**Kick-off: robot arm with bone saw for knee replacement**

Orthopaedic surgeons cut the knee by eye against metal guides. Our hospital partners want a robot arm that holds a sagittal saw. The surgeon moves it by hand, and it keeps the blade in the planned plane. We plan 200 a year.

**Task**
- Payload 3 kg, centre of mass up to 100 mm beyond the tool face; reach 1010 mm from shoulder to tool face.
- 20 N on the blade tip in any direction, held for an hour if need be.
- Repeatability ±0.1 mm at the tool face.
- Any one joint reaches 120°/s, to clear the field.
- Staff can move the middle of the arm aside while the blade stays still.

**Safety**
- Arm and saw stop if the guiding hand lets go or clenches, or if the room's two-channel stop button is pressed. No single wiring fault may defeat a stop.
- The arm doesn't sink when power fails.
- The patient can be freed by hand, without tools, even with the supply dead.

**Fits**
- Column top: four M8 threads and two 6 mm dowels on a 166 mm circle. Foot and connectors stay within 210 mm across, mating plugs aside.
- Tool face to ISO 9409-1-50-4-M6.
- The saw is chosen: cordless, 1.3 kg, with a 44 mm barrel. Under the barrel are a hole for a 4 mm dowel and a two-pole contact. It runs only while that contact gets 24 V.
- Supply: 48 V DC, battery-backed, mounted elsewhere; 15 A, or 30 A for 2 s. The arm is rated at 600 W.
- There is no floor space for a control cabinet.

**Limits**
- 27 kg with the saw, so that two people can lift it.
- IP54, wiped with disinfectant between patients.

Processes and suppliers are open.

---

## What the joints must hold

The worst pose is the arm stretched out level. I estimate 13.2 kg beyond the shoulder, centred 0.5 m out; link masses are still to be weighed.

- Shoulder, payload: 13.2 × 9.81 × 0.5 + 3 × 9.81 × 1.11 = 97 Nm.
- Elbow, 7.3 kg centred at 0.33 m: 45 Nm. Wrist: 15 Nm.
- Cutting: saw and bracket weigh about 2.1 kg, and 20 N acts at the blade tip. That gives 110, 53 and 19 Nm.

A cut may be held for an hour, so these loads count against rated torque, not peak.

## Keeping the elbow out of the surgeon's way

| Choice | Taken | Alternative, and why it loses |
|---|---|---|
| Axes | Seven | Six: a fixed blade fixes the elbow too |
| Link layout | Links sweep back to the centre line, so roll and pitch axes cross | Links side by side: the next axis sits about 76 mm off (19 + 57), and rolling the upper arm swings the elbow sideways |
| Reducer | Strain wave | Planetary: one arcminute of backlash is 0.29 mm at 1010 mm |
| Controller | In the base | Cabinet: no floor space |
| Harness | Through hollow joints | Outside: it snags and is hard to wipe |
| Links | Cast hollow | Milled from solid: a cutter can't reach inside the swept links |

The lengths are 394 mm to the elbow, 366 mm to the wrist and 250.3 mm to the tool face: 1010.3 mm together.

## Three drive sizes for seven axes

Rated torque is motor torque × ratio × 0.8. Brake torque is taken at the output, without gear friction.

| Axis | Worst load | Motor and ratio | Rated | Gravity / brake |
|---|---|---|---|---|
| 1 | 22 Nm | 1.4 Nm, 100:1 | 112 Nm | 0 / 160 Nm |
| 2 | 110 Nm | 1.4 Nm, 120:1 | 134 Nm | 97 / 192 Nm |
| 3, 4 | 53 Nm | 0.75 Nm, 100:1 | 60 Nm | 45 / 90 Nm |
| 5, 6 | 19 Nm | 0.35 Nm, 100:1 | 28 Nm | 15 / 35 Nm |
| 7 | about 5 Nm | 0.35 Nm, 100:1 | 28 Nm | small / 35 Nm |

One size down fails at the shoulder and the elbow. The middle motor gives the shoulder 0.75 × 120 × 0.8 = 72 Nm, and the small one gives the elbow 28 Nm. Axis 1 needs little torque, but its bearing carries the shoulder's tilting moment, so it has the large size too. Motors turn at 3000 rpm, or 3750 at the wrist, so the slowest axis, the shoulder, reaches 150°/s. Each gear's repeated peak torque must exceed its brake's torque, so that the brake slips before the gear is hurt.

Each drive is a cartridge: gear, frameless motor, spring-applied brake, two encoders and drive board. It is run in on the bench and then screwed to a ledge in its link. The gear's crossed roller bearing carries the tilting moment. The front rotor bearing takes the cam's thrust both ways, and a wave washer preloads the rear one.

## Feeling the hand

Hand guiding needs torque measured after the gear's friction. A cup-shaped disc with four gauged spokes therefore joins each gear to the next link. On axis 1, two spokes in line carry a tilt of about 110 Nm: 110,000 / 71.5 = 1540 N each. Over a 9.5 mm span and a 12 × 6 mm section this bends them to about 100 MPa. Axes 1 to 4 use 42CrMo4; the lighter wrist discs are 7075-T6.

The output encoder has 19 bits, which is 0.012 mm at full reach. Its ring and the motor's are each set on a 0.6 mm feeler gauge and bonded, so no length in the drive adds to the gap.

## Wires that twist

Two power wires and a bus run from drive board to drive board through a 13 mm tube lined with PTFE. The bus is six loose 1 mm cores. Only the grommet at the fixed end grips them, so the twist spreads to the next plug. Axis 7 is the worst: 0.5 × 6.28 / 200 = 1.6% shear at a core's surface after one turn. Service loops lie in the base and in links 2, 4, 6 and 7.

## Stopping, and letting go

A three-position switch in the wrist grip is on at 3 mm of stroke and off again at 5 mm, so both a released and a clenched hand stop arm and saw. The stop button's channels drive two relays in series. They cut separate rails for gate drivers and brakes, and a third relay cuts the arm's power. The motors hold for 0.13 s while the brakes close.

The blade is held by a thumb screw that fingers can undo. A guarded button on the base frees axis 1, which is upright, so nothing sinks. When the supply is dead, a small battery stuck behind the connector panel feeds the button and brake 1; without it, the arm would move only by slipping a wrist brake, at 104 N or more. Brake and relay take 6.5 W. Through a converter of 85%, the battery's 11.1 V × 0.1 Ah = 1.1 Wh last 1.1 × 0.85 / 6.5 = 0.14 h, or 8 minutes.

## Pieces at 200 arms a year

| Pieces | Material | Process, and what it asks |
|---|---|---|
| Base, links 1 to 6 | A356 | Sand cast on one core each, then milled; 4 to 4.5 mm walls, 2 mm stock at seats |
| Link 7, tool flange | 6061-T6 | Turned and milled |
| Motor housings, end shields, cable tubes, encoder carriers | 6061-T6 | Turned; holes drilled where needed |
| Rotor shafts | 42CrMo4 | Turned, flats milled |
| Torque discs | 42CrMo4 or 7075-T6 | Turned, windows milled |
| Caps, lids, grip, switch holder, button | PA12 | Powder printed; too few of each shape for a mould |
| Joint bands | Silicone | Compression moulded |
| Panel, floor plate | 5052-H32 | Laser cut from 2 mm sheet |
| Saw adapter | Stainless 303 | Turned and milled |
| Cradle, clamps | 6061-T6 | Milled |
| Boards | FR4 | Placed and reflowed |

Gears, motors, brakes, bearings, encoder rings, computer, battery, sockets, switch and saw are bought.

Die casting loses for the links because a steel core can't be drawn from the swept bodies. The 4 mm wall comes from casting, not load: link 1's neck sees about 7 MPa at the shoulder's 182 Nm peak.

## Sealing joints that must come apart

Each link is held by radial screws under a rubber band. The band's lip closes the 1 mm running gap. Joint 7 turns furthest, so its lip runs on an anodised ring. Caps, lids, panel and floor plate have O-rings.

## Assembly and service

1. Build and run in each cartridge on the bench, and store its zero.
2. Fit the panel, with the battery stuck to its back, and drive 1 in the base.
3. Fit the torque disc. Stretch the band over link 1, slide the link over the disc, screw it on and roll the band into its seat. Then plug the leads and close the floor.
4. Repeat outward to link 7. Dowels and pins carry the zero from joint to joint.
5. Fit covers and grip, then adapter, cradle and saw.

For service, unplug the harness, roll back the band, undo the screws under it, take off the link, the torque amplifier's board and the torque disc, and draw out the cartridge.

## Check against the brief

| Target | Verdict |
|---|---|
| 200 a year | The processes suit it; suppliers' capacity isn't shown and has to be worked out; not costed |
| 3 kg, 1010 mm | Met on motor torque, 1010.3 mm; gear life to be tested |
| 20 N for an hour | Torque met, least margin at axes 3 and 4 (53 of 60 Nm); heat and deflection to be tested |
| ±0.1 mm | To be tested |
| 120°/s, one joint | Met, 150°/s at the slowest |
| Elbow moves, blade still | Met by the seventh axis |
| Stops; no single fault | Open: the grip's switch reaches the drives only over the bus, so the effect of each broken or shorted core must be worked out, then tested fault by fault |
| No sinking | Brakes hold at least 1.9 times gravity; any dip while they close is to be tested |
| Patient freed by hand | To be tested, with the supply live and dead; the battery frees axis 1 for 8 minutes |
| Column, tool face, saw | Met: holes for four M8 and two 6 mm dowels on 166 mm; four M6 on 50 mm with a 31.5 mm recess; 44 mm cradle with 4 mm dowel and two-pole contact |
| Within 210 mm | Met, about 187 mm over the power inlet |
| 48 V, 600 W | To be tested; moves must be planned within it |
| No cabinet | Met |
| 27 kg | Met by estimate, 24.1 kg; to be weighed |
| IP54 | To be tested |
| Disinfectant | Not shown; paint, PA12, silicone and the bare aluminium of flange and panel must be tried in the hospitals' agents, and the aluminium anodised if it suffers |

These weak spots stay open:

- If the battery is flat when the supply dies, the blade still comes off, but moving the arm means slipping a wrist brake: 35 / 0.335 = 104 N or more at the saw's barrel. So each month staff pull the supply plug, hold the release button for a minute and swing the arm. The battery is renewed every two years, through the panel. That misses a battery that fails in between, so the power board must also test it at each start and block the arm if it is weak; this isn't in the model yet.
- Only software limits stop the joints from winding up the cables. Hard stops must be added before the design is released, since no electronic limit acts when axis 1 is swung by hand with the supply dead.
- The motors can't all peak together on this supply.
- The saw is held by four clamp screws, so taking it off for cleaning is slow. We must ask the hospitals how often it comes off; if after each patient, it needs a quicker clamp.

design.py (build123d, millimetres) builds the pieces and their assembly, and ends with product, the parts list, where each made piece names the folder of its shop programs. Its other words: bodies: what moves as one, the first standing still; joins: how the copies of a body hold; joints: a tree, each at 0 in the pose drawn; stops: copies that meet at the end of a range; couples: gears, screws, belts and cables; followers: pushed along until they touch; cables: drawn only; order: each copy with the way it comes from, and how far; show: about six seconds of the product at work; stands: false if it is held, hung or bolted down; mounted: what a wall, door or bench holds; yearly: how many are made in a year; spec: the ratings, loads, sizes and flows of such a product; drives: what moves each axis; tools: tool points with their payload. Part 1 of 4:

FILE: design.py
"""Seven-axis surgical arm, 3 kg and 1010 mm, with a sagittal bone saw on its flange."""

import math
from collections import defaultdict
from dataclasses import dataclass
from functools import cache

from build123d import *


# ---------------------------------------------------------------- axes
SHOULDER_HEIGHT, UPPER_ARM, FOREARM, HAND = 341.5, 394, 366, 250.3
POSE = (24, 25, 3, 61, -58, 101, 27)
LIMIT = (170, 120, 170, 120, 170, 120, 360)
SPEED = (180, 150, 180, 180, 225, 225, 225)
RATIO = (100, 120, 100, 100, 100, 100, 100)  # 3000 turns a minute at the motors of axes 1 to 4, 3750 at the wrist
GEAR_EFFICIENCY = 0.8
BASE_HEIGHT = 159
PITCH_FACE = 19  # from the arm's centre plane to the running gap of axes 2, 4 and 6
ROLL_FACE = {3: 224, 5: 194, 7: 174}  # from the pitch axis before to the running gap
WALL = 4
CAST_STOCK = 2
LEAD_IN = 0.5
BEARING_FIT = 0.01
SLIP = 0.04  # play of a pilot, and of a seat that is bonded with retaining compound
CLOSE, TIGHT = 0.02, 0.02  # play of the fits that centre a gear or clock a link; interference of a pressed plug or pin
CAM_PRESS = 0.03  # interference of the gear's cam on the rotor shaft
PRINT_PLAY = 0.3  # on each side of a sintered piece
CLEARANCE = {2.5: 2.9, 3: 3.4, 4: 4.5, 5: 5.5, 6: 6.6, 8: 9}
HEAD = {2.5: (4.5, 2), 3: (5.5, 2.5), 4: (7, 3), 5: (8.5, 4), 6: (10, 5), 8: (13, 6)}  # ISO 4762: diameter, key
PITCH = {2.5: 0.45, 3: 0.5, 4: 0.7, 5: 0.8, 6: 1, 8: 1.25}
SINK = 2.24  # ISO 10642: head over thread diameter
SINK_BELOW = 0.3
WASHER = (4.3, 9, 0.8)  # ISO 7089 M4: bore, outside, thickness
SAFETY_WASHER = {5: (5.3, 9, 0.6), 6: (6.4, 10, 0.7)}
INSERT, INSERT_HOLE = (4, 4), 6  # heat-set, M3: outside, length; depth of its hole


# ---------------------------------------------------------------- drives
# A drive is drawn about Z: z = 0 is the end face of the link that carries it, +Z its output, +X the side of the harness.
@dataclass(frozen=True)
class Size:
    """One size of joint."""

    name: int
    shell: float  # across the links
    band: float  # from the running gap to the far edge of the rubber band
    disc: float  # torque disc: rim, bore of the rim, outside of the windows, hub, spoke width, screw circle
    rim_bore: float
    window: float
    hub: float
    spoke: float
    hub_circle: float
    hub_screw: tuple
    rim_screw: tuple
    rim_pin: tuple
    flange: float  # gear: flange, screw circle, output bearing, toothed ring, flexible cup
    circle: float
    mount_screw: tuple
    tie_screw: tuple
    nose: float
    nose_length: float
    spline_length: float
    cup: float
    stator: float  # motor: outside, rotor, length of the iron
    rotor: float
    stack: float
    journal: float  # rotor shaft; outside of its bearings and its seal
    bearing: float
    brake: float
    lining: float
    brake_length: float
    brake_screw: tuple
    ledge: float  # thickness of the ledge in the link
    motor: tuple  # rated and peak torque, peak current; at full speed each winding gives under 40 V
    holding: float  # torque of the brake: over 1.5 times the load, and under the gear's repeated peak

    housing = property(lambda s: s.stator + 5)
    pilot = property(lambda s: s.cup + 14)
    skirt = property(lambda s: s.shell - 2 * BAND_SEAT)
    brake_circle = property(lambda s: s.brake - 8)
    z_rim_screw = property(lambda s: s.band / 2 + 0.25)
    z_slot = property(lambda s: s.z_rim_screw + s.rim_pin[0] / 2 + 0.5)
    z_spline = property(lambda s: Z_OUTPUT - 1 - s.nose_length)
    z_gear = property(lambda s: s.z_spline - s.spline_length)
    z_flange = property(lambda s: s.z_gear - SHIELD_PLATE)
    z_ledge = property(lambda s: s.z_flange - HOUSING_FLANGE)
    z_stack = property(lambda s: s.z_flange - BEARING_WIDTH - 1.5)
    z_stack_end = property(lambda s: s.z_stack - s.stack)
    z_floor = property(lambda s: s.z_stack_end - END_TURN - 1)
    z_back = property(lambda s: s.z_floor - HOUSING_FLOOR)
    z_brake = property(lambda s: s.z_back - s.brake_length)
    z_shaft_end = property(lambda s: s.z_brake - SHAFT_END)
    z_board = property(lambda s: s.z_brake - BOARD_STUD)


LARGE = Size(25, shell=120, band=12, disc=100, rim_bore=88, window=81, hub=62, spoke=12, hub_circle=44, hub_screw=(6, 12), rim_screw=(4, 14), rim_pin=(4, 10),
             flange=107, circle=99, mount_screw=(4, 30), tie_screw=(3, 20), nose=86, nose_length=33, spline_length=12, cup=62,
             stator=85, rotor=52, stack=13, journal=25, bearing=37, brake=82, lining=64, brake_length=15, brake_screw=(3, 16), ledge=10,
             motor=(1.4, 1.9, 15), holding=1.6)
MEDIUM = Size(20, shell=114, band=12, disc=96, rim_bore=82, window=77, hub=56, spoke=10, hub_circle=38, hub_screw=(6, 12), rim_screw=(4, 14), rim_pin=(4, 10),
              flange=93, circle=84, mount_screw=(4, 25), tie_screw=(3, 18), nose=72, nose_length=27, spline_length=10, cup=50,
              stator=70, rotor=42, stack=10, journal=20, bearing=32, brake=70, lining=50, brake_length=11, brake_screw=(3, 12), ledge=8,
              motor=(0.75, 1.1, 9), holding=0.9)
SMALL = Size(17, shell=90, band=10, disc=76, rim_bore=65, window=61, hub=42, spoke=8, hub_circle=29, hub_screw=(4, 12), rim_screw=(3, 10), rim_pin=(3, 8),
             flange=79, circle=72, mount_screw=(3, 25), tie_screw=(3, 18), nose=63, nose_length=26, spline_length=10, cup=42,
             stator=60, rotor=36, stack=8, journal=20, bearing=32, brake=62, lining=42, brake_length=11, brake_screw=(3, 12), ledge=8,
             motor=(0.35, 0.5, 5), holding=0.35)
SIZE = {1: LARGE, 2: LARGE, 3: MEDIUM, 4: MEDIUM, 5: SMALL, 6: SMALL, 7: SMALL}

GAP, BAND_SEAT, BAND_THICK, BAND_LIP, BAND_STRETCH = 1, 2, 2.5, 0.3, 0.0175
Z_RIM, Z_OUTPUT, DISC_WEB, DISC_PILOT, WINDOW_RADIUS = 1.5, 12.5, 6, 22, 3.5
Z_WEB = Z_OUTPUT + DISC_WEB
RIM_PIN_ANGLE, BAND_NUB = 90, 1.5
SHIELD_PLATE, HOUSING_FLANGE, HOUSING_FLOOR, BEARING_BOSS = 3.5, 5, 6, 4
RACE_LENGTH, ROLLER, CUP_WALL, PILOT_HEIGHT = 10, 2.5, 0.8, 1.5
BEARING_WIDTH, SEAL_WIDTH, WASHER_ROOM, END_TURN = 7, 4, 1.2, 5
SHAFT_BORE, SHAFT_TAIL, SHAFT_FLAT, SHAFT_END = 16, 19, 0.5, 2
BEARING_LIP = (1.5, 1)  # behind the front bearing: height, thickness
SPIRAL_RING, RING_GROOVE, BORE_GROOVE, SHAFT_GROOVE = (1.65, 0.64, 4), 0.7, 0.5, 0.35  # retaining rings: wall, thickness, gap; width and depths of their grooves
TUBE_BORE, TUBE, TUBE_HEAD, TUBE_BEARING, TUBE_END, LINER = 13, 15, 17, (15, 21, 4), 12, 0.5  # an XT30 plug passes the liner
BOARD_HOLE, GROMMET = 20, (20.4, 22, 18.6, 1.5)  # grommet: free waist, outside, bore of the front lip, thickness of a lip
WIRE, BUS_CABLE, LEAD, THIN_LEAD = 2.2, 3, 2, 1.2
BUS_CORE, LEAD_CORE = 1, 0.6  # through a joint, bus and torque lead are six loose cores each
TUBE_LANE, LANES = 3, {"black": (WIRE, 0), "grey": (BUS_CABLE, 90), "white": (LEAD, 180), "red": (WIRE, 270)}  # through a joint: radius; diameter and angle
CORD, CORD_GROOVE = 1.5, (2, 1.15)  # O-ring, and the width and depth of its groove
DOWEL, DOWEL_HOLE, DOWEL_TIGHT, DOWEL_LOOSE = (3, 8), 5, 2.98, 3.05
SEAT_DOWEL, SEAT_DOWEL_IN = (3, 24), 6  # it reaches from the ledge into the gear's toothed ring
MOTOR_RING, OUTPUT_RING, RING_THICK, RING_BACK = (26, 35), (38, 46), 1.5, 6  # encoder rings
ENCODER_GAP = 0.6  # set with a feeler gauge
FOIL = 0.3
HEAD_ANGLE, HEAD_RADIUS, HEAD_SCREWS, HEAD_PLUG = 90, 28.5, (72, 108), 4  # reading head
BOARD_THICK, BOARD_STUD, STUD_CIRCLE, STUD_ANGLES = 1.6, 13, 56, (30, 150, 270)
DRIVE_BOARD = 64
AMPLIFIER, AMPLIFIER_STUD, AMPLIFIER_CIRCLE, AMPLIFIER_ANGLES = 50, 8, 29, (150, 330)
MOUNT_ANGLES = [a for a in range(15, 360, 30) if a % 90 != 45]
TIE_ANGLES = range(45, 360, 90)
HUB_ANGLES = range(0, 360, 60)
RIM_ANGLES = range(15, 360, 30)
SPOKE_ANGLES = range(0, 360, 90)
BRAKE_ANGLES = (90, 210, 330)
DISC_DOWEL_ANGLE, MOTOR_LEAD_ANGLE, BRAKE_LEAD_ANGLE, MOTOR_LEAD_HOLE = 30, 0, 240, 5
NOTCHES = {MOTOR_LEAD_ANGLE: (7, 27), HEAD_ANGLE: (4, HEAD_RADIUS), BRAKE_LEAD_ANGLE: (4, HEAD_RADIUS)}  # in the drive board: width, radius of the end's centre

# ---------------------------------------------------------------- links
# Links 1, 3 and 5: a neck along Z that flares into a barrel along X. Rows: z, x from, x to, half width, wrap round the barrel.
NECK = {
    1: [(-170.5, -60, 60, 60, 0), (-150, -60, 60, 60, 0), (-122, -58, 60, 58, 0.1), (-98, -56, 38, 57, 0.55),
        (-78, -56, 15, 61, 0.9), (-64, -62, 12, 74, 1), (-56, -75, 16, 90, 1), (-44, -70, 13, 66, 1), (-2, -50, 0, 26, 0)],
    3: [(-158, -57, 57, 57, 0), (-142, -57, 57, 57, 0), (-112, -55, 57, 55, 0.1), (-91, -52, 37, 54, 0.55),
        (-74, -51, 15, 58, 0.9), (-61, -55, 12, 70, 1), (-53, -66, 16, 85, 1), (-42, -62, 13, 63, 1), (-2, -46, 0, 24, 0)],
    5: [(-162, -45, 45, 45, 0), (-140, -45, 45, 45, 0), (-106, -44, 45, 44, 0.1), (-80, -43, 32, 43, 0.6),
        (-62, -45, 15, 46, 0.9), (-49, -53, 12, 56, 1), (-41, -68, 16, 67, 1), (-32, -62, 13, 48, 1), (-2, -46, 0, 18, 0)],
}
BARREL = {1: (59, -76, -116), 3: (56, -66, -99), 5: (44, -70, -98)}  # radius at the cap, x of the cap's seam, x of its crown
CAP_WALL, CAP_LIP, CAP_PLAY, LUG, LUG_LENGTH, LUG_INSET = 3, 4.5, 0.4, 7, 8, 7.5
CAP_ANGLES, CAP_SCREW_SEAT, CAP_RECESS, GRIP_RECESS, PLUG_LENGTH = (60, 180, 300), 3, 6, 10, 5
RUBBER_PLUG = {6: 6.9, 10: 11.2}  # hole: free diameter
COVER_CORD, COVER_GROOVE, COVER_GROOVE_AT = 2, (2.6, 1.6), 2  # O-ring of a cap or lid; width of its groove and room to the bore; below the seat
# Links 2, 4 and 6: a tube along Z that sweeps aside to a pad on X. Rows: inner x and z, outer x and z, half width, widest place, fullness inside and outside.
SWAN = {
    2: [(-57, 224, 57, 224, 57, 0.5, 2, 2), (-57, 194, 57, 194, 57, 0.5, 2, 2), (-57, 124, 56, 150, 56, 0.5, 2, 2),
        (-28, 92, 60, 116, 52, 0.55, 2, 2.2), (20, 75, 72, 84, 50, 0.6, 2.2, 2.6),
        (36, 68, 84, 44, 53, 0.7, 2.2, 3.2), (36, 62, 86, -10, 60, 0.8, 2, 3.6),
        (35, 60, 84, -60, 61, 0.56, 2, 2.2), (33, 60, 56, -60, 60, 0.5, 2, 2), (31, 60, 31, -60, 60, 0.5, 2, 2)],
    4: [(-45, 194, 45, 194, 45, 0.5, 2, 2), (-45, 166, 45, 166, 45, 0.5, 2, 2), (-46, 108, 47, 134, 46, 0.5, 2, 2),
        (-24, 84, 55, 106, 46, 0.55, 2, 2.2), (21, 71, 68, 78, 46, 0.6, 2.2, 2.6),
        (36, 65, 79, 42, 50, 0.7, 2.2, 3.2), (36, 59, 82, -10, 57, 0.8, 2, 3.6),
        (35, 57, 80, -57, 58, 0.56, 2, 2.2), (33, 57, 54, -57, 57, 0.5, 2, 2), (31, 57, 31, -57, 57, 0.5, 2, 2)],
    6: [(-45, 174, 45, 174, 45, 0.5, 2, 2), (-45, 146, 45, 150, 45, 0.5, 2, 2), (-46, 88, 45, 120, 45, 0.5, 2, 2),
        (-22, 66, 54, 92, 44, 0.55, 2, 2.2), (20, 57, 71, 66, 41, 0.6, 2.2, 2.6),
        (34, 52, 81, 34, 41, 0.7, 2.2, 3.2), (34, 47, 83, -8, 45, 0.8, 2, 3.6),
        (33, 45, 81, -46, 46, 0.56, 2, 2.2), (31, 45, 55, -45, 45, 0.5, 2, 2), (29, 45, 29, -45, 45, 0.5, 2, 2)],
}
LID = {2: (80, 72), 4: (80, 68), 6: (58, 70)}  # diameter, x of its seat
LID_SEAT, LID_SEAT_THICK, LID_PLAY, LID_THREAD, LID_UNDER_HEAD = 9, 10, 0.6, 6.3, 2.5
LID_ANGLES = (0, 120, 240)
BLANKING_PLUG = (6, 9, 51, 5)  # link 6: hole, head, x, angle
TRIM_WIDTH, TRIM_SEAT = 6, 86

FOOT, FOOT_THICK, BASE_FLARE = 186, 12, 146
FOOT_CIRCLE, FOOT_BOLT, FOOT_DOWEL, SPOT_FACE = 166, 8, 6, (15, 2)
FLOOR, FLOOR_THICK, FLOOR_RECESS, FLOOR_OPENING, FLOOR_CIRCLE = 138, 2, 5, 118, 129
FLOOR_CORD = 120  # bore of its O-ring
FLOOR_ANGLES = range(0, 360, 60)
PANEL, PANEL_CORNER, PANEL_Y, PANEL_Z, PANEL_WINDOW, PANEL_SCREWS = (76, 52, 2), 4, 78, 50, (60, 40), (68, 44)
PANEL_WALL, PANEL_THREAD, WINDOW_CORNER, PANEL_LAND = 10, 6.8, 5.5, 1.25
SOCKETS = {"Power inlet": (-19, 8, 16), "Network socket": (1, 8, 12), "Stop socket": (20, 8, 12), "Release button": (-9, -10, 12)}  # x, drop, thread
SOCKET_REACH = 12
BATTERY, BATTERY_AT = (25, 16, 15), (14, -10)  # feeds the release button when the supply is dead; on the panel's back: x, drop
POWER_BOARD, POWER_STUD, POWER_CIRCLE = 104, 16, 94
COMPUTER, COMPUTER_SCREWS = (70, 50, 9), (62, 42)
RESISTOR, RESISTOR_Y, RESISTOR_SCREWS = (56, 22, 8), -38, 48  # braking resistor on the floor plate

WRIST_END, WRIST_WALL, WRIST_EDGE = 64, 6, 5
FLANGE_FACE = HAND - ROLL_FACE[7]
FLANGE, FLANGE_CIRCLE, FLANGE_RECESS, FLANGE_RECESS_DEPTH, FLANGE_PIN = 63, 50, 31.5, 6, 6  # ISO 9409-1-50-4-M6
FLANGE_PILOT, FLANGE_FIX_DEPTH = 30, 7.5
FLANGE_ANGLES, FLANGE_FIX_ANGLES, FLANGE_DOWEL_ANGLE, FLANGE_FIX_CIRCLE = range(45, 360, 90), (22.5, 112.5, 202.5, 292.5), 157.5, 42
TOOL_BOARD, TOOL_BOARD_HOLE, TOOL_STUD, TOOL_CIRCLE, TOOL_ANGLES = 62, 9, 8, 56, (60, 180, 300)
TOOL_SOCKET, SOCKET_PITCH, SOCKET_SPOT_FACE = 8, 1, (12, 0.5)  # M8 x 1; diameter, depth
WALL_SOCKETS = {"grip": (0, 38), "socket": (200, 36)}  # angle, z
GRIP_SIDE = [(20, 63), (20, -56), (44, -56), (80, -42), (64, 63)]  # x, z
GRIP_HALF, GRIP_TAPER, GRIP_EDGE, GRIP_WALL, GRIP_GAP = 27, 8, 7, 3, 3.5
GRIP_SCREWS, GRIP_SCREW_SEAT, GRIP_BOSS = (24, 52), 53, 14
M8_PLUG, GRIP_PLUG_ARM = (10, 14), (6, 10, 7)  # diameter, length; the angled plug's outlet: diameter, height, reach
BUTTON, BUTTON_X, BUTTON_TOP, BUTTON_EDGE = (22, 9), 56, 27.5, 2
BUTTON_REACH, BUTTON_LEG = 6, (2, 2.5)  # its plate, past the switch's axis; thickness and length of a leg
SWITCH_AT = (61, 5, -26)  # middle of the enabling switch on its shelf
SWITCH, SWITCH_CASE, SWITCH_BEZEL, SWITCH_NUT, SWITCH_THREAD = 16, (13, 20), (19, 5), (19, 3), 9  # M16 x 1; diameter and length of each
PLUNGER, SWITCH_MIDDLE, SWITCH_TRAVEL, SWITCH_OUTLET = (10, 10), 3, 5, 16  # diameter, height; stroke to "on" and to the second "off"; depth of the leads
WELL, WELL_HALF, WELL_LEDGE, SHELF, LEAD_WINDOW = (20, 25), 17.3, 2, 3, (14, 13)  # the switch's room in the grip
HOLDER, HOLDER_CORNER, HOLDER_SCREWS, HOLDER_UNDER_HEAD = 45, 4, (17.5, 12), 1.7

# ---------------------------------------------------------------- plugs on the boards: x, y and the angle of the row of pins, seen along the joint's axis
DRIVE_PLUGS = {"power in": (16, 7, 90), "power out": (7, 17, 180), "bus in": (-1, -18, 0), "bus out": (-19.5, -3, 90),
               "motor": (16.5, -13.5, 0), "encoder": (-9, 19, 0), "brake": (-11.5, -12, 0), "torque": (-15.5, 9, 90)}
AMPLIFIER_PLUGS = {"torque": (-17, -4, 90), "gauge": (0, 20, 0)}
POWER_PLUGS = {"inlet": (-12, 42, 180), "arm power": (-12, -42, 0), "arm bus": (-30, -22, 0), "resistor": (33, -22, 270),
               "stop": (22, 36, 0), "release": (4, 42, 0), "battery": (-3, 42, 0), "computer": (41, 15, 90), "brake in": (-41, -18.5, 0), "brake out": (-39.5, -25.5, 0)}
TOOL_PLUGS = {"bus in": (-13, -8, 180), "grip": (9, -8, 270), "socket": (-21, 15, 180), "saw": (0, 22, 180)}  # these lie flat, and open to the left of their row
# Heights above the board: of the header alone, and with the cable's plug on it.
POWER_PLUG, POWER_PITCH, MOTOR_PITCH = (10.7, 18), 5, 3.5  # XT30, and MR30 for the motor
SIGNAL_PLUG, FLAT_PLUG = (4.3, 7.3), (2.1, 2.5)  # JST SH and GH; lying flat: height and reach of the mouth

# ---------------------------------------------------------------- saw and bracket
SAW_TURN, SAW_HEIGHT = -45, 85  # about and above the flange
SAW_BARREL, SAW_REAR, SAW_FRONT, SAW_HEAD_AT, SAW_HEAD, SAW_SEAM = 44, -84, 62, 92, 26, 1.5
SAW_HANDLE, SAW_HANDLE_LENGTH, SAW_RAKE = (48, 36), 166, 12
BLADE, BLADE_Z, BLADE_SWING = (90, 22, 1.27), -25, 4
THUMB_SCREW, THUMB_HEAD = (4, 8), (16, 3.5)  # DIN 653
ADAPTER_THICK, STEM = 10, 26
STEM_SCREW_CIRCLE, STEM_THREAD, STEM_DOWEL_CIRCLE, STEM_DOWEL, STEM_DOWEL_HOLE = 16, 9.5, 17, (4, 10), 6
SAW_DOWEL, SAW_DOWEL_AT, SAW_DOWEL_OUT = (4, 16), 24, 5
CONTACT, CONTACT_SEAT, STEM_BORE = 4, 8, 6  # the saw's enable contact: diameter, depth in the stem; way for its lead
POLES, SAW_PAD, CONTACT_HEAD = (1, 2.2, 3), (6, 0.25), (10, 2)  # pin, bore and outside of the sleeve round it; diameter, depth; across flats, height
PIN_PRESS, PIN_PLAY = 0.03, 0.05
ADAPTER_RECESS, CRADLE_RECESS, CLAMP_THREAD = (10.5, 4), (9.5, 6.5), 12
CRADLE, CRADLE_CORNER, CRADLE_CHAMFER = (82, 66, 34), 8, 6
CLAMP_WIDTH, CLAMP_THICK, CLAMP_EAR, CLAMP_AT, CLAMP_SCREW_AT, CLAMP_GAP = 12, 5, 14, 34, 28, 2


# ---------------------------------------------------------------- sketches and lofts
def polar(d, angles, z=0):
    """Places on a circle of diameter d."""
    return [Rot(0, 0, a) * Pos(d / 2, 0, z) for a in angles]


def radial(r, angles, z=0):
    """Places on a cylinder of radius r, with Z pointing outward."""
    return [Rot(0, 0, a) * Pos(r, 0, z) * Rot(0, 90, 0) for a in angles]


def corners(profile):
    """The (radius, z) corners of a profile of (diameter, z) or (diameter, z, chamfer)."""
    points = [Vector(p[0] / 2, p[1]) for p in profile]
    out = []
    for k, (p, given) in enumerate(zip(points, profile)):
        neighbours = (points[k - 1], points[(k + 1) % len(points)])
        out += [p + (n - p).normalized() * given[2] for n in neighbours] if len(given) > 2 else [p]
    return [(round(p.X, 4), round(p.Y, 4)) for p in out]


def half_section(*profile):
    """The sketch of a piece that is revolved about Z."""
    with BuildSketch(Plane.XZ) as sketch:
        Polygon(*corners(profile), align=None)
    return sketch.sketch


def ring_section(bore, outside, z0, z1, edge=0):
    """The sketch of a plain ring, with chamfers if edge is given."""
    chamfer_ = (edge,) if edge else ()
    return half_section((bore, z0, *chamfer_), (outside, z0, *chamfer_), (outside, z1, *chamfer_), (bore, z1, *chamfer_))


def turned(*profile):
    """A revolved body that shapes a larger piece."""
    with BuildPart() as body:
        revolve(half_section(*profile), Axis.Z)
    return body.part


def drilled(places, d, depth, sink=0, recess=None):
    """Holes that go down from their places, with a countersink or a counterbore (diameter, depth)."""
    mouth = [(sink, 4), (sink, 0), (d, (d - sink) / 2)] if sink else [(recess[0], 40), (recess[0], -recess[1]), (d, -recess[1])] if recess else [(d, 0)]
    tool = turned((0, mouth[0][1]), *mouth, (d, -depth), (0, -depth))
    return [place * tool for place in places]


def blind(places, d, depth):
    """Blind tapped holes: the thread, and the tap drill's run beyond it."""
    core, run = d - PITCH[d], depth + 3 * PITCH[d]
    tool = turned((0, 0), (d, 0), (d, -depth), (core, -depth), (core, -run), (0, -run - 0.18 * core))
    return [place * tool for place in places]


def from_below(places):
    return [place * Rot(180, 0, 0) for place in places]


def faired(rows):
    """Four times as many rows, on the smooth curve that the given rows span."""
    mix = lambda a, b: tuple((u + v) / 2 for u, v in zip(a, b))
    for _ in range(2):
        middles = [mix(a, b) for a, b in zip(rows, rows[1:])]
        kept = [rows[0], *(mix(row, mix(a, b)) for a, row, b in zip(middles, rows[1:], middles[1:]))]
        rows = [row for pair in zip(kept, middles) for row in pair] + [rows[-1]]
    return rows


def half_rib(px, pz, qx, qz, half, widest, n_in, n_out, wrap=0):
    """Points of the +Y half of a section from its inner point p to its outer point q; n = 2 is an ellipse."""
    points = []
    for k in range(17):
        c, s = math.cos(k * math.pi / 16), math.sin(k * math.pi / 16)
        n, reach = (n_in, widest) if c > 0 else (n_out, 1 - widest)
        f = (abs(c) ** n + abs(s) ** n) ** (-1 / n)
        u, w, bend = widest - c * f * reach, half * s * f, wrap / abs(pz)
        y, lift = (math.sin(w * bend) / bend, (1 - math.cos(w * bend)) / bend) if wrap else (w, 0)
        points.append(Vector(px + (qx - px) * u, y, pz + (qz - pz) * u + lift))
    return points


def flowing(rows, wall=0):
    """A smooth body through the rows, symmetric about XZ; with a wall, the room inside it."""
    grid = [half_rib(*row) for row in faired(rows)]

    def inward(i, k):
        rib = grid[i]
        across = rib[k + 1] - rib[k - 1] if 0 < k < 16 else Vector(0, 1 if k == 0 else -1, 0)
        along = grid[i + 1][k] - grid[i - 1][k] if 0 < i < len(grid) - 1 else (rib[16] - rib[0]).cross(Vector(0, -1, 0))
        return along.cross(across).normalized()

    ribs = []
    for i, rib in enumerate(grid):
        points = [p + inward(i, k) * wall for k, p in enumerate(rib)]
        ribs.append(Edge.make_spline(points, [(0, points[1].Y, 0), (0, -points[-2].Y, 0)], parameters=list(range(17)), scale=False))
    side = Shell.make_loft([Wire([rib]) for rib in ribs]).face()
    ends = [Face(Wire([rib, rib.mirror(Plane.XZ)])) for rib in (ribs[0], ribs[-1])]
    return Solid(Shell([side, side.mirror(Plane.XZ), *ends])).fix()


# ---------------------------------------------------------------- where the joints lie in their links
ON_PITCH_AXIS = Pos(PITCH_FACE, 0, 0) * Rot(0, 90, 0)
SEAT = {1: Pos(0, 0, BASE_HEIGHT), **{k: ON_PITCH_AXIS for k in (2, 4, 6)}, **{k: Pos(0, 0, z) for k, z in ROLL_FACE.items()}}  # in the link before
SPAN = {1: SHOULDER_HEIGHT, 3: UPPER_ARM, 5: FOREARM}
SKIRT = {**{k: Pos(0, 0, SEAT[k].position.Z - z) for k, z in SPAN.items()}, **{k: ON_PITCH_AXIS for k in (2, 4, 6)}, 7: Location()}  # in the link after


def rim_angles(k):
    """The screws round a link's skirt; a pad has none where one of the joint's two necks stands in the driver's way."""
    return [a for a in RIM_ANGLES if k % 2 or min(abs(a - 180), abs((a + POSE[k - 1] + 180) % 360 - 180)) > 30]


def ledge_ring(s):
    """The ring that carries a drive, as cast."""
    front, back = s.z_ledge + CAST_STOCK, s.z_ledge - s.ledge
    return turned((s.housing - 2 * CAST_STOCK, front - 0.5), (s.shell - 12, front), (s.shell - 3, front + 4),
                  (s.shell - 3, back - 5), (s.shell - 12, back - 0.5), (s.housing - 2 * CAST_STOCK, back))


def skirt_ring(s):
    """The thick end that takes a torque disc, as cast."""
    return turned((s.disc - 5, 0), (s.shell - 3, 0), (s.shell - 3, Z_WEB + 8), (s.disc - 5, Z_WEB + 3))


def skirt(s):
    return turned((0, GAP), (s.skirt, GAP, LEAD_IN), (s.skirt, s.band), (0, s.band))


def seat_cuts(s):
    """Counterbore, H7 pilot, tapped holes and dowel hole for a drive."""
    bore = turned((0, 1), (s.flange + 1, 1), (s.flange + 1, s.z_ledge), (s.housing, s.z_ledge, LEAD_IN),
                  (s.housing, s.z_ledge - s.ledge - 1), (0, s.z_ledge - s.ledge - 1))
    return [bore, *drilled(polar(s.circle, MOUNT_ANGLES, s.z_ledge), s.mount_screw[0], s.ledge + 2),
            *drilled(polar(s.circle, [0], s.z_ledge), DOWEL_TIGHT, s.ledge + 2)]


def skirt_slot(s):
    """Takes the torque disc's pin, which clocks the link, and the band's nub."""
    with BuildPart() as slot:
        with Locations(polar((s.disc + s.skirt) / 2, [RIM_PIN_ANGLE])):
            Box((s.skirt - s.disc) / 2 + 2, s.rim_pin[0] + CLOSE, s.z_slot, align=(Align.CENTER, Align.CENTER, Align.MIN))
    return slot.part


def skirt_cuts(k):
    """H7 bore for the torque disc, its slot, and the countersunk holes round it."""
    s, d = SIZE[k], SIZE[k].rim_screw[0]
    bore = turned((0, 0), (s.disc + 2 * LEAD_IN, 0), (s.disc + 2 * LEAD_IN, GAP), (s.disc, GAP + LEAD_IN),
                  (s.disc, Z_WEB), (s.disc - 5, Z_WEB), (s.disc - 5, Z_WEB + 1), (0, Z_WEB + 1))
    holes = drilled(radial(s.skirt / 2 - SINK_BELOW, rim_angles(k), s.z_rim_screw), CLEARANCE[d], (s.skirt - s.disc) / 2 + 1, sink=SINK * d)
    return [bore, skirt_slot(s), *holes]


@cache
def barrel_skin(k, wall=0):
    """Link 1, 3 or 5 from its band to the cap's seam; with a wall, the room inside it."""
    s, (r, seam, _) = SIZE[k + 1], BARREL[k]
    z, past = seam - PITCH_FACE, 1 if wall else 0
    barrel = turned((0, past), (s.shell - 2 * wall, past), (2 * (r - wall), z - past), (0, z - past))
    *rows, flare, inside, end = NECK[k]
    rows += [(inside[0], rows[-1][1] - 2, rows[-1][2], 0.9 * inside[3], 0.8), end] if wall else [flare, inside, end]
    neck = flowing([(x1, z_, x0, z_, half, 0.5, 2, 2, wrap) for z_, x0, x1, half, wrap in rows], wall)
    return neck + SEAT[k + 1] * barrel


def cap_ring(k):
    """The rim that takes a cap's lip, as cast."""
    bore, seam = cap_bore(k) - 2 * CAST_STOCK, BARREL[k][1] - PITCH_FACE
    return turned((bore, seam - 2), (cap_bore(k) + 2, seam - 2), (cap_bore(k) + 2, seam + CAP_LIP + 10), (bore, seam + CAP_LIP + 1))


def lug_circle(k):
    return 2 * (BARREL[k][0] - LUG_INSET)


def lugs(k):
    """The three lugs for a cap's screws; they run out to the wall along the core's draw."""
    r, seam, _ = BARREL[k]
    with BuildPart() as body:
        with BuildSketch(Plane.XY.offset(seam - PITCH_FACE + CAP_LIP - CAST_STOCK)):
            for place in polar(lug_circle(k), CAP_ANGLES):
                at = place.position
                out = Vector(0, math.copysign(1, at.Y)) if abs(at.Y) > 1 else at.normalized()
                SlotArc(Edge.make_line(at, at + out * 12), LUG)
            Circle(r - 1, mode=Mode.INTERSECT)
        extrude(amount=LUG_LENGTH + CAST_STOCK)
    return body.part


@cache
def barrel_room(k):
    """What the sand core leaves free in link 1, 3 or 5."""
    return barrel_skin(k, WALL) - [SKIRT[k] * skirt_ring(SIZE[k]), *(SEAT[k + 1] * part for part in (ledge_ring(SIZE[k + 1]), cap_ring(k), lugs(k)))]


def cap_bore(k):
    return 2 * (BARREL[k][0] - WALL) + 2


@cache
def make_barrel_link(k):
    """Links 1, 3 and 5: sand cast on one core."""
    seam = BARREL[k][1] - PITCH_FACE
    cap_seat = turned((0, seam - 1), (cap_bore(k) + 2 * LEAD_IN, seam - 1), (cap_bore(k) + 2 * LEAD_IN, seam),
                      (cap_bore(k), seam + LEAD_IN), (cap_bore(k), seam + CAP_LIP), (0, seam + CAP_LIP))
    cap_holes = drilled(from_below(polar(lug_circle(k), CAP_ANGLES, seam + CAP_LIP)), 3, LUG_LENGTH + 0.5)
    with BuildPart() as link:
        add([barrel_skin(k), SKIRT[k] * skirt(SIZE[k])])
        add(barrel_room(k), mode=Mode.SUBTRACT)
        add([SKIRT[k] * cut for cut in skirt_cuts(k)], mode=Mode.SUBTRACT)
        add([SEAT[k + 1] * cut for cut in (*seat_cuts(SIZE[k + 1]), cap_seat, *cap_holes)], mode=Mode.SUBTRACT)
    return link.part


@cache
def swan_skin(k, wall=0):
    """Link 2, 4 or 6 from band to band; with a wall, the room inside it."""
    return flowing(SWAN[k], wall)


def lid_seat(k):
    """Diameter of a lid, and the z of its seat on the pitch axis."""
    return LID[k][0], LID[k][1] - PITCH_FACE


def lid_bore(k):
    return LID[k][0] - 2 * LID_SEAT


@cache
def swan_room(k):
    """What the sand core leaves free in link 2, 4 or 6."""
    (d, z), bore = lid_seat(k), lid_bore(k) - 2 * CAST_STOCK
    seat = turned((bore, z - LID_SEAT_THICK), (d + 2, z - LID_SEAT_THICK + 0.5), (d + 10, z + 2), (d + 10, z + 20), (bore, z + 20))
    return swan_skin(k, WALL) - [SKIRT[k] * skirt_ring(SIZE[k]), SKIRT[k] * seat, SEAT[k + 1] * ledge_ring(SIZE[k + 1])]


@cache
def blanking_plug_place():
    at = Rot(-BLANKING_PLUG[3], 0, 0) * Pos(BLANKING_PLUG[2], SMALL.shell, 0) * Rot(-90, 0, 0)
    on_skin, normal = min((hit for face in swan_skin(6).faces() for hit in face.find_intersection_points(Axis(at.position, -Plane(at).z_dir))),
                          key=lambda hit: (hit[0] - at.position).length)
    return Plane(on_skin, z_dir=normal).location


@cache
def make_swan_link(k):
    """Links 2, 4 and 6: sand cast on one core."""
    d, z = lid_seat(k)
    recess = turned((0, z - LID_SEAT_THICK - 1), (lid_bore(k), z - LID_SEAT_THICK - 1), (lid_bore(k), z, LEAD_IN), (d, z), (d, z + 20), (0, z + 20))
    lid_holes = blind(polar(d - LID_SEAT, LID_ANGLES, z), 3, LID_THREAD)
    with BuildPart() as link:
        add([swan_skin(k), SKIRT[k] * skirt(SIZE[k])])
        add(swan_room(k), mode=Mode.SUBTRACT)
        add([SKIRT[k] * cut for cut in (*skirt_cuts(k), recess, *lid_holes)], mode=Mode.SUBTRACT)
        add([SEAT[k + 1] * cut for cut in seat_cuts(SIZE[k + 1])], mode=Mode.SUBTRACT)
        if k == 6:
            add(SEAT[7] * turned((TRIM_SEAT, 1), (FOOT, 1), (FOOT, -TRIM_WIDTH), (TRIM_SEAT, -TRIM_WIDTH)), mode=Mode.SUBTRACT)
            add(drilled([blanking_plug_place() * Pos(0, 0, 1)], BLANKING_PLUG[0], WALL + 3), mode=Mode.SUBTRACT)
    return link.part


# ---------------------------------------------------------------- base
def base_wall(inset):
    """Three points of the arc of the base's flared wall."""
    return (BASE_FLARE / 2 - 1.5 - inset, FOOT_THICK + 5), (64.2 - inset, 80), (LARGE.shell / 2 - inset, BASE_HEIGHT)  # 1 degree of draft at the top


def panel_pad(inset, y, z0):
    """The tower for the connector panel, with draft; with an inset, the pocket behind the panel."""
    half, top = PANEL[0] / 2 + 5 - inset, PANEL_Z + PANEL[1] / 2 + 4 - inset
    with BuildPart() as pad:
        with BuildSketch(Plane.XY.offset(z0)):
            with Locations((0, (y + 20) / 2)):
                RectangleRounded(2 * half + 2, y - 20, 5)
        with BuildSketch(Plane.XY.offset(top)):
            with Locations((0, (y + 20) / 2)):
                RectangleRounded(2 * half, y - 20, 5)
        loft()
    return pad.part


@cache
def base_skin():
    low, middle, top = base_wall(0)
    with BuildPart() as skin:
        with BuildSketch(Plane.XZ):
            with BuildLine():
                Polyline(top, (0, BASE_HEIGHT), (0, 0), (FOOT / 2, 0), (FOOT / 2 - 0.4, FOOT_THICK - 2))
                RadiusArc((FOOT / 2 - 0.4, FOOT_THICK - 2), (FOOT / 2 - 2.4, FOOT_THICK), -2)
                Line((FOOT / 2 - 2.4, FOOT_THICK), (low[0] + 6, FOOT_THICK))
                RadiusArc((low[0] + 6, FOOT_THICK), low, 6)
                ThreePointArc(low, middle, top)
            make_face()
        revolve(axis=Axis.Z)
        add(panel_pad(0, PANEL_Y, FOOT_THICK - 2))
    return skin.part


@cache
def base_room():
    """What the sand core leaves free. The floor's opening has stock, since the O-ring's groove lies close to it."""
    (low, middle, top), opening = base_wall(WALL + 0.5), FLOOR_OPENING / 2 - CAST_STOCK
    with BuildPart() as room:
        with BuildSketch(Plane.XZ):
            with BuildLine():
                Polyline(top, (0, BASE_HEIGHT), (0, 0), (opening, 0), (opening, FOOT_THICK), (low[0], FOOT_THICK + 1), low)
                ThreePointArc(low, middle, top)
            make_face()
        revolve(axis=Axis.Z)
        add(panel_pad(WALL + 0.5, PANEL_Y - PANEL_WALL, FOOT_THICK + 6))
        add(SEAT[1] * ledge_ring(LARGE), mode=Mode.SUBTRACT)
    return room.part


ON_PANEL = Pos(0, PANEL_Y, PANEL_Z) * Rot(-90, 0, 0)
PANEL_HOLES = [Pos(x * PANEL_SCREWS[0] / 2, y * PANEL_SCREWS[1] / 2) for x in (-1, 1) for y in (-1, 1)]
COMPUTER_HOLES = [Pos(x * COMPUTER_SCREWS[0] / 2, y * COMPUTER_SCREWS[1] / 2) for x in (-1, 1) for y in (-1, 1)]
RESISTOR_HOLES = [Pos(x * RESISTOR_SCREWS / 2, RESISTOR_Y) for x in (-1, 1)]


def cord_groove(bore, z0, z1):
    """The groove of an O-ring that is squeezed by a quarter between two faces."""
    return ring_section(bore + CORD - CORD_GROOVE[0], bore + CORD + CORD_GROOVE[0], z0, z1)


def round_window(margin):
    """Width, height and corner radius of a line round the panel's window."""
    return PANEL_WINDOW[0] + 2 * margin, PANEL_WINDOW[1] + 2 * margin, WINDOW_CORNER + margin


PANEL_CORD = round_window(PANEL_LAND + CORD_GROOVE[0] / 2)


@cache
def make_base():
    with BuildPart() as base:
        add(base_skin())
        add(base_room(), mode=Mode.SUBTRACT)
        add([SEAT[1] * cut for cut in seat_cuts(LARGE)], mode=Mode.SUBTRACT)
        revolve(half_section((0, 0), (FLOOR + 1, 0), (FLOOR + 1, FLOOR_RECESS), (FLOOR_OPENING, FLOOR_RECESS),
                             (FLOOR_OPENING, FOOT_THICK + 1), (0, FOOT_THICK + 1)), Axis.Z, mode=Mode.SUBTRACT)
        revolve(cord_groove(FLOOR_CORD, FLOOR_RECESS, FLOOR_RECESS + CORD_GROOVE[1]), Axis.Z, mode=Mode.SUBTRACT)
        add(drilled(from_below(polar(FLOOR_CIRCLE, FLOOR_ANGLES, FLOOR_RECESS)), 3, FOOT_THICK - FLOOR_RECESS + 1.5), mode=Mode.SUBTRACT)
        add(drilled(polar(FOOT_CIRCLE, TIE_ANGLES, FOOT_THICK), CLEARANCE[FOOT_BOLT], FOOT_THICK, recess=SPOT_FACE), mode=Mode.SUBTRACT)
        add(drilled(polar(FOOT_CIRCLE, (0, 180), FOOT_THICK), FOOT_DOWEL, FOOT_THICK), mode=Mode.SUBTRACT)
        with BuildSketch(Plane(ON_PANEL)):
            RectangleRounded(*PANEL_WINDOW, WINDOW_CORNER)
        extrude(amount=-PANEL_WALL - 1, mode=Mode.SUBTRACT)
        with BuildSketch(Plane(ON_PANEL)):
            RectangleRounded(*round_window(PANEL_LAND + CORD_GROOVE[0]))
            RectangleRounded(*round_window(PANEL_LAND), mode=Mode.SUBTRACT)
        extrude(amount=-CORD_GROOVE[1], mode=Mode.SUBTRACT)
        add(blind([ON_PANEL * at for at in PANEL_HOLES], 3, PANEL_THREAD), mode=Mode.SUBTRACT)
    return base.part


def floor_holes():
    """Place and diameter of each hole in the floor plate."""
    return [*((at, CLEARANCE[3]) for at in polar(FLOOR_CIRCLE, FLOOR_ANGLES) + COMPUTER_HOLES + RESISTOR_HOLES),
            *((at, 4.2) for at in polar(POWER_CIRCLE, TIE_ANGLES))]


def panel_holes():
    return [*((at, CLEARANCE[3]) for at in PANEL_HOLES), *((Pos(x, y), d + 0.3) for x, y, d in SOCKETS.values())]


@cache
def make_floor_plate():
    with BuildPart() as plate:
        with BuildSketch():
            Circle(FLOOR / 2)
            for at, d in floor_holes():
                with Locations(at):
                    Circle(d / 2, mode=Mode.SUBTRACT)
        extrude(amount=FLOOR_THICK)
    return plate.part


@cache
def make_panel():
    with BuildPart() as panel:
        with BuildSketch():
            RectangleRounded(*PANEL[:2], PANEL_CORNER)
            for at, d in panel_holes():
                with Locations(at):
                    Circle(d / 2, mode=Mode.SUBTRACT)
        extrude(amount=PANEL[2])
    return panel.part


# ---------------------------------------------------------------- caps, lids, bands
def dome(r, z0, z1):
    """Control points of a cap's curve, from its rim to its crown."""
    return (r, z0), (r - 0.5, (z0 + 2 * z1) / 3), (0.58 * r, z1), (0, z1)


def cover_groove(bore, z):
    """The groove of an O-ring that is squeezed by a fifth against a machined bore."""
    return ring_section(bore - 2 * COVER_GROOVE[1], bore, z - COVER_GROOVE[0] / 2, z + COVER_GROOVE[0] / 2)


@cache
def make_cap(k):
    r, seam, crown = BARREL[k][0], BARREL[k][1] - PITCH_FACE, BARREL[k][2] - PITCH_FACE
    lip, top = (cap_bore(k) - CAP_PLAY) / 2, seam + CAP_LIP
    with BuildPart() as outside:
        with BuildSketch(Plane.XZ):
            with BuildLine():
                Polyline((0, crown), (0, top), (lip - LEAD_IN, top), (lip, top - LEAD_IN), (lip, seam), (r, seam))
                Bezier(*dome(r, seam, crown))
            make_face()
        revolve(axis=Axis.Z)
    with BuildPart() as room:
        with BuildSketch(Plane.XZ):
            with BuildLine():
                Polyline((0, crown + CAP_WALL), (0, top), (lip - CAP_WALL, top), (lip - CAP_WALL, seam - 2), (r - CAP_WALL - 0.5, seam - 4))
                Bezier(*dome(r - CAP_WALL - 0.5, seam - 4, crown + CAP_WALL))
            make_face()
        revolve(axis=Axis.Z)
        with BuildSketch(Plane.XY.offset(top)):
            with Locations(polar(lug_circle(k) + LUG_INSET, CAP_ANGLES)):
                SlotCenterToCenter(LUG_INSET, LUG + 1)
        extrude(amount=crown - top, mode=Mode.SUBTRACT)
    with BuildPart() as cap:
        add(outside.part)
        add(room.part, mode=Mode.SUBTRACT)
        revolve(cover_groove(cap_bore(k), seam + COVER_GROOVE_AT), Axis.Z, mode=Mode.SUBTRACT)
        add(drilled(from_below(polar(lug_circle(k), CAP_ANGLES, seam - CAP_SCREW_SEAT - 1)), CLEARANCE[3], 10, recess=(CAP_RECESS, 1)), mode=Mode.SUBTRACT)
    return cap.part


@cache
def make_lid(k):
    (d, z), lip = lid_seat(k), lid_bore(k) - CAP_PLAY
    inside = lip - 2 * CAP_WALL
    with BuildPart() as lid:
        revolve(half_section((0, z + 5), (inside - 8, z + 5), (inside, z + 1), (inside, z - CAP_LIP), (lip, z - CAP_LIP, LEAD_IN), (lip, z),
                             (d - LID_PLAY, z, LEAD_IN), (d - LID_PLAY, z + 20), (0, z + 20)), Axis.Z)
        add(SKIRT[k].inverse() * swan_skin(k), mode=Mode.INTERSECT)
        revolve(cover_groove(lid_bore(k), z - COVER_GROOVE_AT), Axis.Z, mode=Mode.SUBTRACT)
        add(drilled(polar(d - LID_SEAT, LID_ANGLES, z + LID_UNDER_HEAD + 1), CLEARANCE[3], 5, recess=(6, 1)), mode=Mode.SUBTRACT)
    return lid.part


def band_stretch(s):
    """How much smaller across the whole band is moulded than it sits."""
    return round(BAND_STRETCH * s.skirt, 1)


def band_profile(s):
    """As it sits: 0.5 proud of the links, its lip's tip 1.1 inside the edge of the face that it wipes."""
    outside = s.skirt + 2 * BAND_THICK
    return [(s.skirt, GAP), (s.skirt, s.band), (outside, s.band, 0.5), (outside, GAP), (s.shell, GAP),
            (s.shell - 2.2, -BAND_LIP), (s.shell - 3.2, -BAND_LIP), (s.shell - 1.6, GAP)]


@cache
def make_band(s):
    """Drawn free. Stretched over the skirt's screws, it bears on the link's shoulder and turns with it by a nub.

    Its thin lip runs in PFPE grease, which doesn't swell silicone; the stretch outlasts 60 K of warming.
    """
    with BuildPart() as band:
        revolve(half_section(*((d - band_stretch(s), *rest) for d, *rest in band_profile(s))), Axis.Z)
        with Locations(polar(s.skirt - band_stretch(s) - BAND_NUB + 1, [RIM_PIN_ANGLE], GAP)):
            Box(BAND_NUB, s.rim_pin[0], s.z_slot - GAP - 0.5, align=(Align.CENTER, Align.CENTER, Align.MIN))
    return band.part


TRIM_PROFILE = [(TRIM_SEAT + 0.1, 0), (SMALL.shell, 0), (SMALL.shell, -TRIM_WIDTH, 0.3), (TRIM_SEAT + 0.1, -TRIM_WIDTH, 0.3)]


@cache
def make_wear_ring():
    with BuildPart() as ring:
        revolve(half_section(*TRIM_PROFILE), Axis.Z)
    return ring.part


# ---------------------------------------------------------------- made pieces of a drive, all
def housing_profile(s):
    seat, boss, end = s.z_floor - BEARING_WIDTH - WASHER_ROOM, s.bearing + 6, s.z_back - BEARING_BOSS
    return [(s.stator, s.z_flange, LEAD_IN), (s.flange, s.z_flange, LEAD_IN),
            (s.flange, s.z_ledge, LEAD_IN), (s.housing - SLIP, s.z_ledge), (s.housing - SLIP, s.z_back, 1),
            (boss, s.z_back), (boss, end, LEAD_IN), (s.journal + 5, end), (s.journal + 5, seat),
            (s.bearing + CLOSE, seat), (s.bearing + CLOSE, s.z_floor, LEAD_IN),
            (s.stator - 3, s.z_floor), (s.stator - 3, s.z_stack_end), (s.stator, s.z_stack_end)]


@cache
def make_motor_housing(s):
    with BuildPart() as housing:
        revolve(half_section(*housing_profile(s)), Axis.Z)
        add(drilled(polar(s.circle, MOUNT_ANGLES, s.z_flange), CLEARANCE[s.mount_screw[0]], HOUSING_FLANGE), mode=Mode.SUBTRACT)
        add(drilled(polar(s.circle, TIE_ANGLES, s.z_flange), s.tie_screw[0], HOUSING_FLANGE), mode=Mode.SUBTRACT)
        add(drilled(polar(s.circle, [0], s.z_flange), DOWEL_LOOSE, HOUSING_FLANGE), mode=Mode.SUBTRACT)
        add(drilled(polar(s.brake_circle, BRAKE_ANGLES, s.z_floor), s.brake_screw[0], HOUSING_FLOOR), mode=Mode.SUBTRACT)
        add(drilled(polar(motor_lead_circle(s), [MOTOR_LEAD_ANGLE], s.z_floor), MOTOR_LEAD_HOLE, HOUSING_FLOOR), mode=Mode.SUBTRACT)
    return housing.part


def motor_lead_circle(s):
    return s.stator - 9


def shield_profile(s):
    """One bore from the gear's side takes the front bearing, its retaining ring and the seal; the lip behind takes the cam's rearward thrust."""
    front, spigot, seat = s.z_gear + PILOT_HEIGHT, s.z_flange - 2.5, s.z_flange - BEARING_WIDTH
    bore, lip, end = s.bearing - BEARING_FIT, s.bearing - 2 * BEARING_LIP[0], seat - BEARING_LIP[1]
    return [(bore, front, LEAD_IN), (s.pilot - CLOSE, front, LEAD_IN), (s.pilot - CLOSE, s.z_gear),
            (s.flange, s.z_gear, LEAD_IN), (s.flange, s.z_flange, LEAD_IN),
            (s.stator - SLIP, s.z_flange), (s.stator - SLIP, spigot, LEAD_IN),
            (s.bearing + 5, spigot), (s.bearing + 5, end, LEAD_IN), (lip, end, 0.2), (lip, seat), (bore, seat)]


def bore_groove(s):
    """Diameter of the groove for the retaining ring before the front bearing's outer ring."""
    return s.bearing + 2 * BORE_GROOVE


def shaft_groove(s):
    """And of the one before its inner ring."""
    return s.journal - 2 * SHAFT_GROOVE


def gear_cord(s):
    """Bore of the O-ring between gear and shield."""
    return s.pilot + 4


def flange_holes(s, z, depth):
    return [*drilled(polar(s.circle, MOUNT_ANGLES, z), CLEARANCE[s.mount_screw[0]], depth),
            *drilled(polar(s.circle, TIE_ANGLES, z), CLEARANCE[s.tie_screw[0]], depth), *drilled(polar(s.circle, [0], z), DOWEL_LOOSE, depth)]


@cache
def make_end_shield(s):
    with BuildPart() as shield:
        revolve(half_section(*shield_profile(s)), Axis.Z)
        revolve(ring_section(s.journal, bore_groove(s), s.z_flange, s.z_flange + RING_GROOVE), Axis.Z, mode=Mode.SUBTRACT)
        revolve(cord_groove(gear_cord(s), s.z_gear - CORD_GROOVE[1], s.z_gear), Axis.Z, mode=Mode.SUBTRACT)
        add(flange_holes(s, s.z_gear, SHIELD_PLATE), mode=Mode.SUBTRACT)
    return shield.part

def shaft_profile(s):
    cam, shoulder, tail = s.journal - 1 + CAM_PRESS, s.journal + 3.5 - SLIP, SHAFT_TAIL - SLIP
    front, end = s.z_flange - BEARING_WIDTH, s.z_shaft_end
    return [(SHAFT_BORE, s.z_spline), (cam, s.z_spline, 0.3), (cam, s.z_gear + 2.5), (s.journal + BEARING_FIT, s.z_gear + 2.5, 0.3),
            (s.journal + BEARING_FIT, front), (shoulder, front), (shoulder, s.z_stack),
            (s.journal + 7, s.z_stack, 0.3), (s.journal + 7, s.z_stack - 2, 0.3),
            (shoulder, s.z_stack - 2), (shoulder, s.z_floor, 0.3), (s.journal + BEARING_FIT, s.z_floor),
            (s.journal + BEARING_FIT, s.z_back - 4.5, 0.3), (tail, s.z_back - 4.5), (tail, end, 0.3), (SHAFT_BORE, end)]


def shaft_flats(s):
    """Height above the axis, z from and z to of the flats that drive the cam and the brake disc."""
    return [((s.journal - 1) / 2 - SHAFT_FLAT, s.z_gear + 2.5, s.z_spline), (SHAFT_TAIL / 2 - SHAFT_FLAT, s.z_shaft_end, s.z_back - 4.5)]


def flat_block(height, z0, z1):
    return Pos(height, 0, z0) * Solid.make_box(1, 10, z1 - z0, Plane((0, -5, 0)))


@cache
def make_rotor_shaft(s):
    with BuildPart() as shaft:
        revolve(half_section(*shaft_profile(s)), Axis.Z)
        revolve(ring_section(shaft_groove(s), s.bearing, s.z_flange, s.z_flange + RING_GROOVE), Axis.Z, mode=Mode.SUBTRACT)
        for height, z0, z1 in shaft_flats(s):
            with Locations((height, 0, z0)):
                Box(1, 10, z1 - z0, align=(Align.MIN, Align.CENTER, Align.MIN), mode=Mode.SUBTRACT)
    return shaft.part


def tube_profile(s):
    """Its rear end slides in the small bearing, which steadies it and takes no thrust."""
    front, seat, end = Z_OUTPUT + 2, s.z_brake - 2.5, s.z_brake - TUBE_END
    return [(TUBE_BORE, front, 0.8), (TUBE_HEAD - SLIP, front, 0.3), (TUBE_HEAD - SLIP, front - RACE_LENGTH, 0.3),
            (TUBE + 0.4, front - RACE_LENGTH), (TUBE + 0.4, seat),
            (TUBE - CLOSE, seat), (TUBE - CLOSE, end, 0.3), (TUBE_BORE, end, 0.2)]


@cache
def make_cable_tube(s):
    """Shields the harness from the rotor, and brings the output's angle to the rear."""
    with BuildPart() as tube:
        revolve(half_section(*tube_profile(s)), Axis.Z)
    return tube.part


def disc_profile(s):
    """A cup over the gear's nose: the web lies on the gear's output, the rim in the link's skirt."""
    return [(DISC_PILOT, Z_WEB, LEAD_IN), (s.disc - SLIP, Z_WEB, LEAD_IN), (s.disc - SLIP, Z_RIM, LEAD_IN),
            (s.rim_bore, Z_RIM, LEAD_IN), (s.rim_bore, Z_OUTPUT), (DISC_PILOT, Z_OUTPUT, LEAD_IN)]


def disc_windows(s):
    """The four windows that leave the gauged spokes."""
    with BuildSketch(Plane.XY.offset(Z_OUTPUT)) as windows:
        Circle(s.window / 2)
        Circle(s.hub / 2, mode=Mode.SUBTRACT)
        Rectangle(s.disc, s.spoke, mode=Mode.SUBTRACT)
        Rectangle(s.spoke, s.disc, mode=Mode.SUBTRACT)
        fillet(windows.vertices(), WINDOW_RADIUS)
    return windows.sketch


@cache
def make_torque_disc(s):
    with BuildPart() as disc:
        revolve(half_section(*disc_profile(s)), Axis.Z)
        extrude(disc_windows(s), amount=DISC_WEB, dir=(0, 0, 1), mode=Mode.SUBTRACT)
        add(drilled(polar(s.hub_circle, HUB_ANGLES, Z_WEB), CLEARANCE[s.hub_screw[0]], DISC_WEB), mode=Mode.SUBTRACT)
        add(drilled(polar(s.hub_circle, [DISC_DOWEL_ANGLE], Z_WEB), DOWEL_LOOSE, DISC_WEB), mode=Mode.SUBTRACT)
        add(drilled(polar(AMPLIFIER_CIRCLE, AMPLIFIER_ANGLES, Z_WEB), 3, DISC_WEB), mode=Mode.SUBTRACT)
        add(drilled(radial(s.disc / 2, RIM_ANGLES, s.z_rim_screw), s.rim_screw[0], rim_depth(s)), mode=Mode.SUBTRACT)
        add(drilled(radial(s.disc / 2, [RIM_PIN_ANGLE], s.z_rim_screw), s.rim_pin[0] - TIGHT, rim_depth(s)), mode=Mode.SUBTRACT)
    return disc.part


def rim_depth(s):
    return (s.disc - s.rim_bore) / 2 + 2


# The two encoder carriers stand on z = 0 at the back of the brake. Neither meets a shoulder: each slides on until its ring lies on a feeler gauge
# on the reading head, and is bonded there with retaining compound. So no length in the drive counts toward the gap. They come off warm, with a puller.
HUB_PROFILE = [(SHAFT_TAIL, 2, 0.3), (MOTOR_RING[0] - 0.06, 2, 0.3), (MOTOR_RING[0] - 0.06, -RING_BACK),
               (MOTOR_RING[1], -RING_BACK), (MOTOR_RING[1], -7.5, 0.3),
               (TUBE_BEARING[1] - BEARING_FIT, -7.5, 0.3), (TUBE_BEARING[1] - BEARING_FIT, -3.5), (SHAFT_TAIL, -3.5)]
CARRIER_PROFILE = [(TUBE, -8.2, 0.3), (OUTPUT_RING[0] - 2, -8.2), (OUTPUT_RING[0] - 2, -RING_BACK + 1),
                   (OUTPUT_RING[0] - 0.06, -RING_BACK + 1, 0.3), (OUTPUT_RING[0] - 0.06, -RING_BACK),
                   (OUTPUT_RING[1], -RING_BACK), (OUTPUT_RING[1], -9.7, 0.3), (TUBE + 3, -9.7), (TUBE + 3, -TUBE_END, 0.3), (TUBE, -TUBE_END, 0.2)]


@cache
def make_encoder_hub():
    with BuildPart() as hub:
        revolve(half_section(*HUB_PROFILE), Axis.Z)
    return hub.part


@cache
def make_ring_carrier():
    with BuildPart() as carrier:
        revolve(half_section(*CARRIER_PROFILE), Axis.Z)
    return carrier.part


def round_board(d, hole, circle, angles):
    """The sketch of a round circuit board."""
    with BuildSketch() as outline:
        Circle(d / 2)
        if hole:
            Circle(hole / 2, mode=Mode.SUBTRACT)
        with Locations(polar(circle, angles)):
            Circle(1.6, mode=Mode.SUBTRACT)
    return outline.sketch


@cache
def make_drive_board():
    """It lies face down on its studs, so its y is the drive's -y."""
    with BuildPart() as board:
        extrude(round_board(DRIVE_BOARD, BOARD_HOLE, STUD_CIRCLE, [-a for a in STUD_ANGLES]), amount=BOARD_THICK)
        with BuildSketch():
            for angle, (width, r) in NOTCHES.items():
                with Locations(polar(2 * r + 10, [-angle])):
                    SlotCenterToCenter(10, width)
        extrude(amount=BOARD_THICK, mode=Mode.SUBTRACT)
    return board.part


@cache
def make_amplifier_board():
    with BuildPart() as board:
        extrude(round_board(AMPLIFIER, BOARD_HOLE, AMPLIFIER_CIRCLE, AMPLIFIER_ANGLES), amount=BOARD_THICK)
    return board.part


@cache
def make_power_board():
    with BuildPart() as board:
        extrude(round_board(POWER_BOARD, 0, POWER_CIRCLE, TIE_ANGLES), amount=BOARD_THICK)
    return board.part


@cache
def make_tool_board():
    with BuildPart() as board:
        extrude(round_board(TOOL_BOARD, TOOL_BOARD_HOLE, TOOL_CIRCLE, TOOL_ANGLES), amount=BOARD_THICK)
    return board.part


# ---------------------------------------------------------------- link 7, flange, grip
def wrist_profile():
    s, floor = SMALL, WRIST_END - WRIST_WALL
    return [(FLANGE_PILOT, WRIST_END, LEAD_IN), (s.shell, WRIST_END), (s.shell, s.band), (s.skirt, s.band), (s.skirt, GAP, LEAD_IN), (s.disc, GAP, LEAD_IN),
            (s.disc, Z_WEB), (s.disc - 5, Z_WEB), (s.disc - 5, floor), (FLANGE_PILOT, floor)]


GRIP_HOLES = [radial(SMALL.shell / 2, [0], z)[0] for z in GRIP_SCREWS]
SOCKET_HOLES = {name: radial(SMALL.shell / 2, [angle], z)[0] for name, (angle, z) in WALL_SOCKETS.items()}


@cache
def make_link_7():
    s, d = SMALL, SMALL.rim_screw[0]
    with BuildPart() as link:
        revolve(half_section(*wrist_profile()), Axis.Z)
        fillet(link.edges().group_by(Axis.Z)[-1].sort_by(SortBy.LENGTH)[-1], WRIST_EDGE)
        add(drilled(radial(s.skirt / 2 - SINK_BELOW, rim_angles(7), s.z_rim_screw), CLEARANCE[d], 6, sink=SINK * d), mode=Mode.SUBTRACT)
        add(drilled(polar(FLANGE_FIX_CIRCLE, FLANGE_FIX_ANGLES, WRIST_END), CLEARANCE[4], WRIST_WALL), mode=Mode.SUBTRACT)
        add(drilled(polar(FLANGE_FIX_CIRCLE, [FLANGE_DOWEL_ANGLE], WRIST_END), DOWEL_TIGHT, WRIST_WALL), mode=Mode.SUBTRACT)
        add(drilled(polar(TOOL_CIRCLE, TOOL_ANGLES, WRIST_END), 3, WRIST_WALL), mode=Mode.SUBTRACT)
        add(skirt_slot(s), mode=Mode.SUBTRACT)
        add(drilled(GRIP_HOLES, 4, 11), mode=Mode.SUBTRACT)
        add(drilled(SOCKET_HOLES.values(), TOOL_SOCKET, 11, recess=SOCKET_SPOT_FACE), mode=Mode.SUBTRACT)
    return link.part
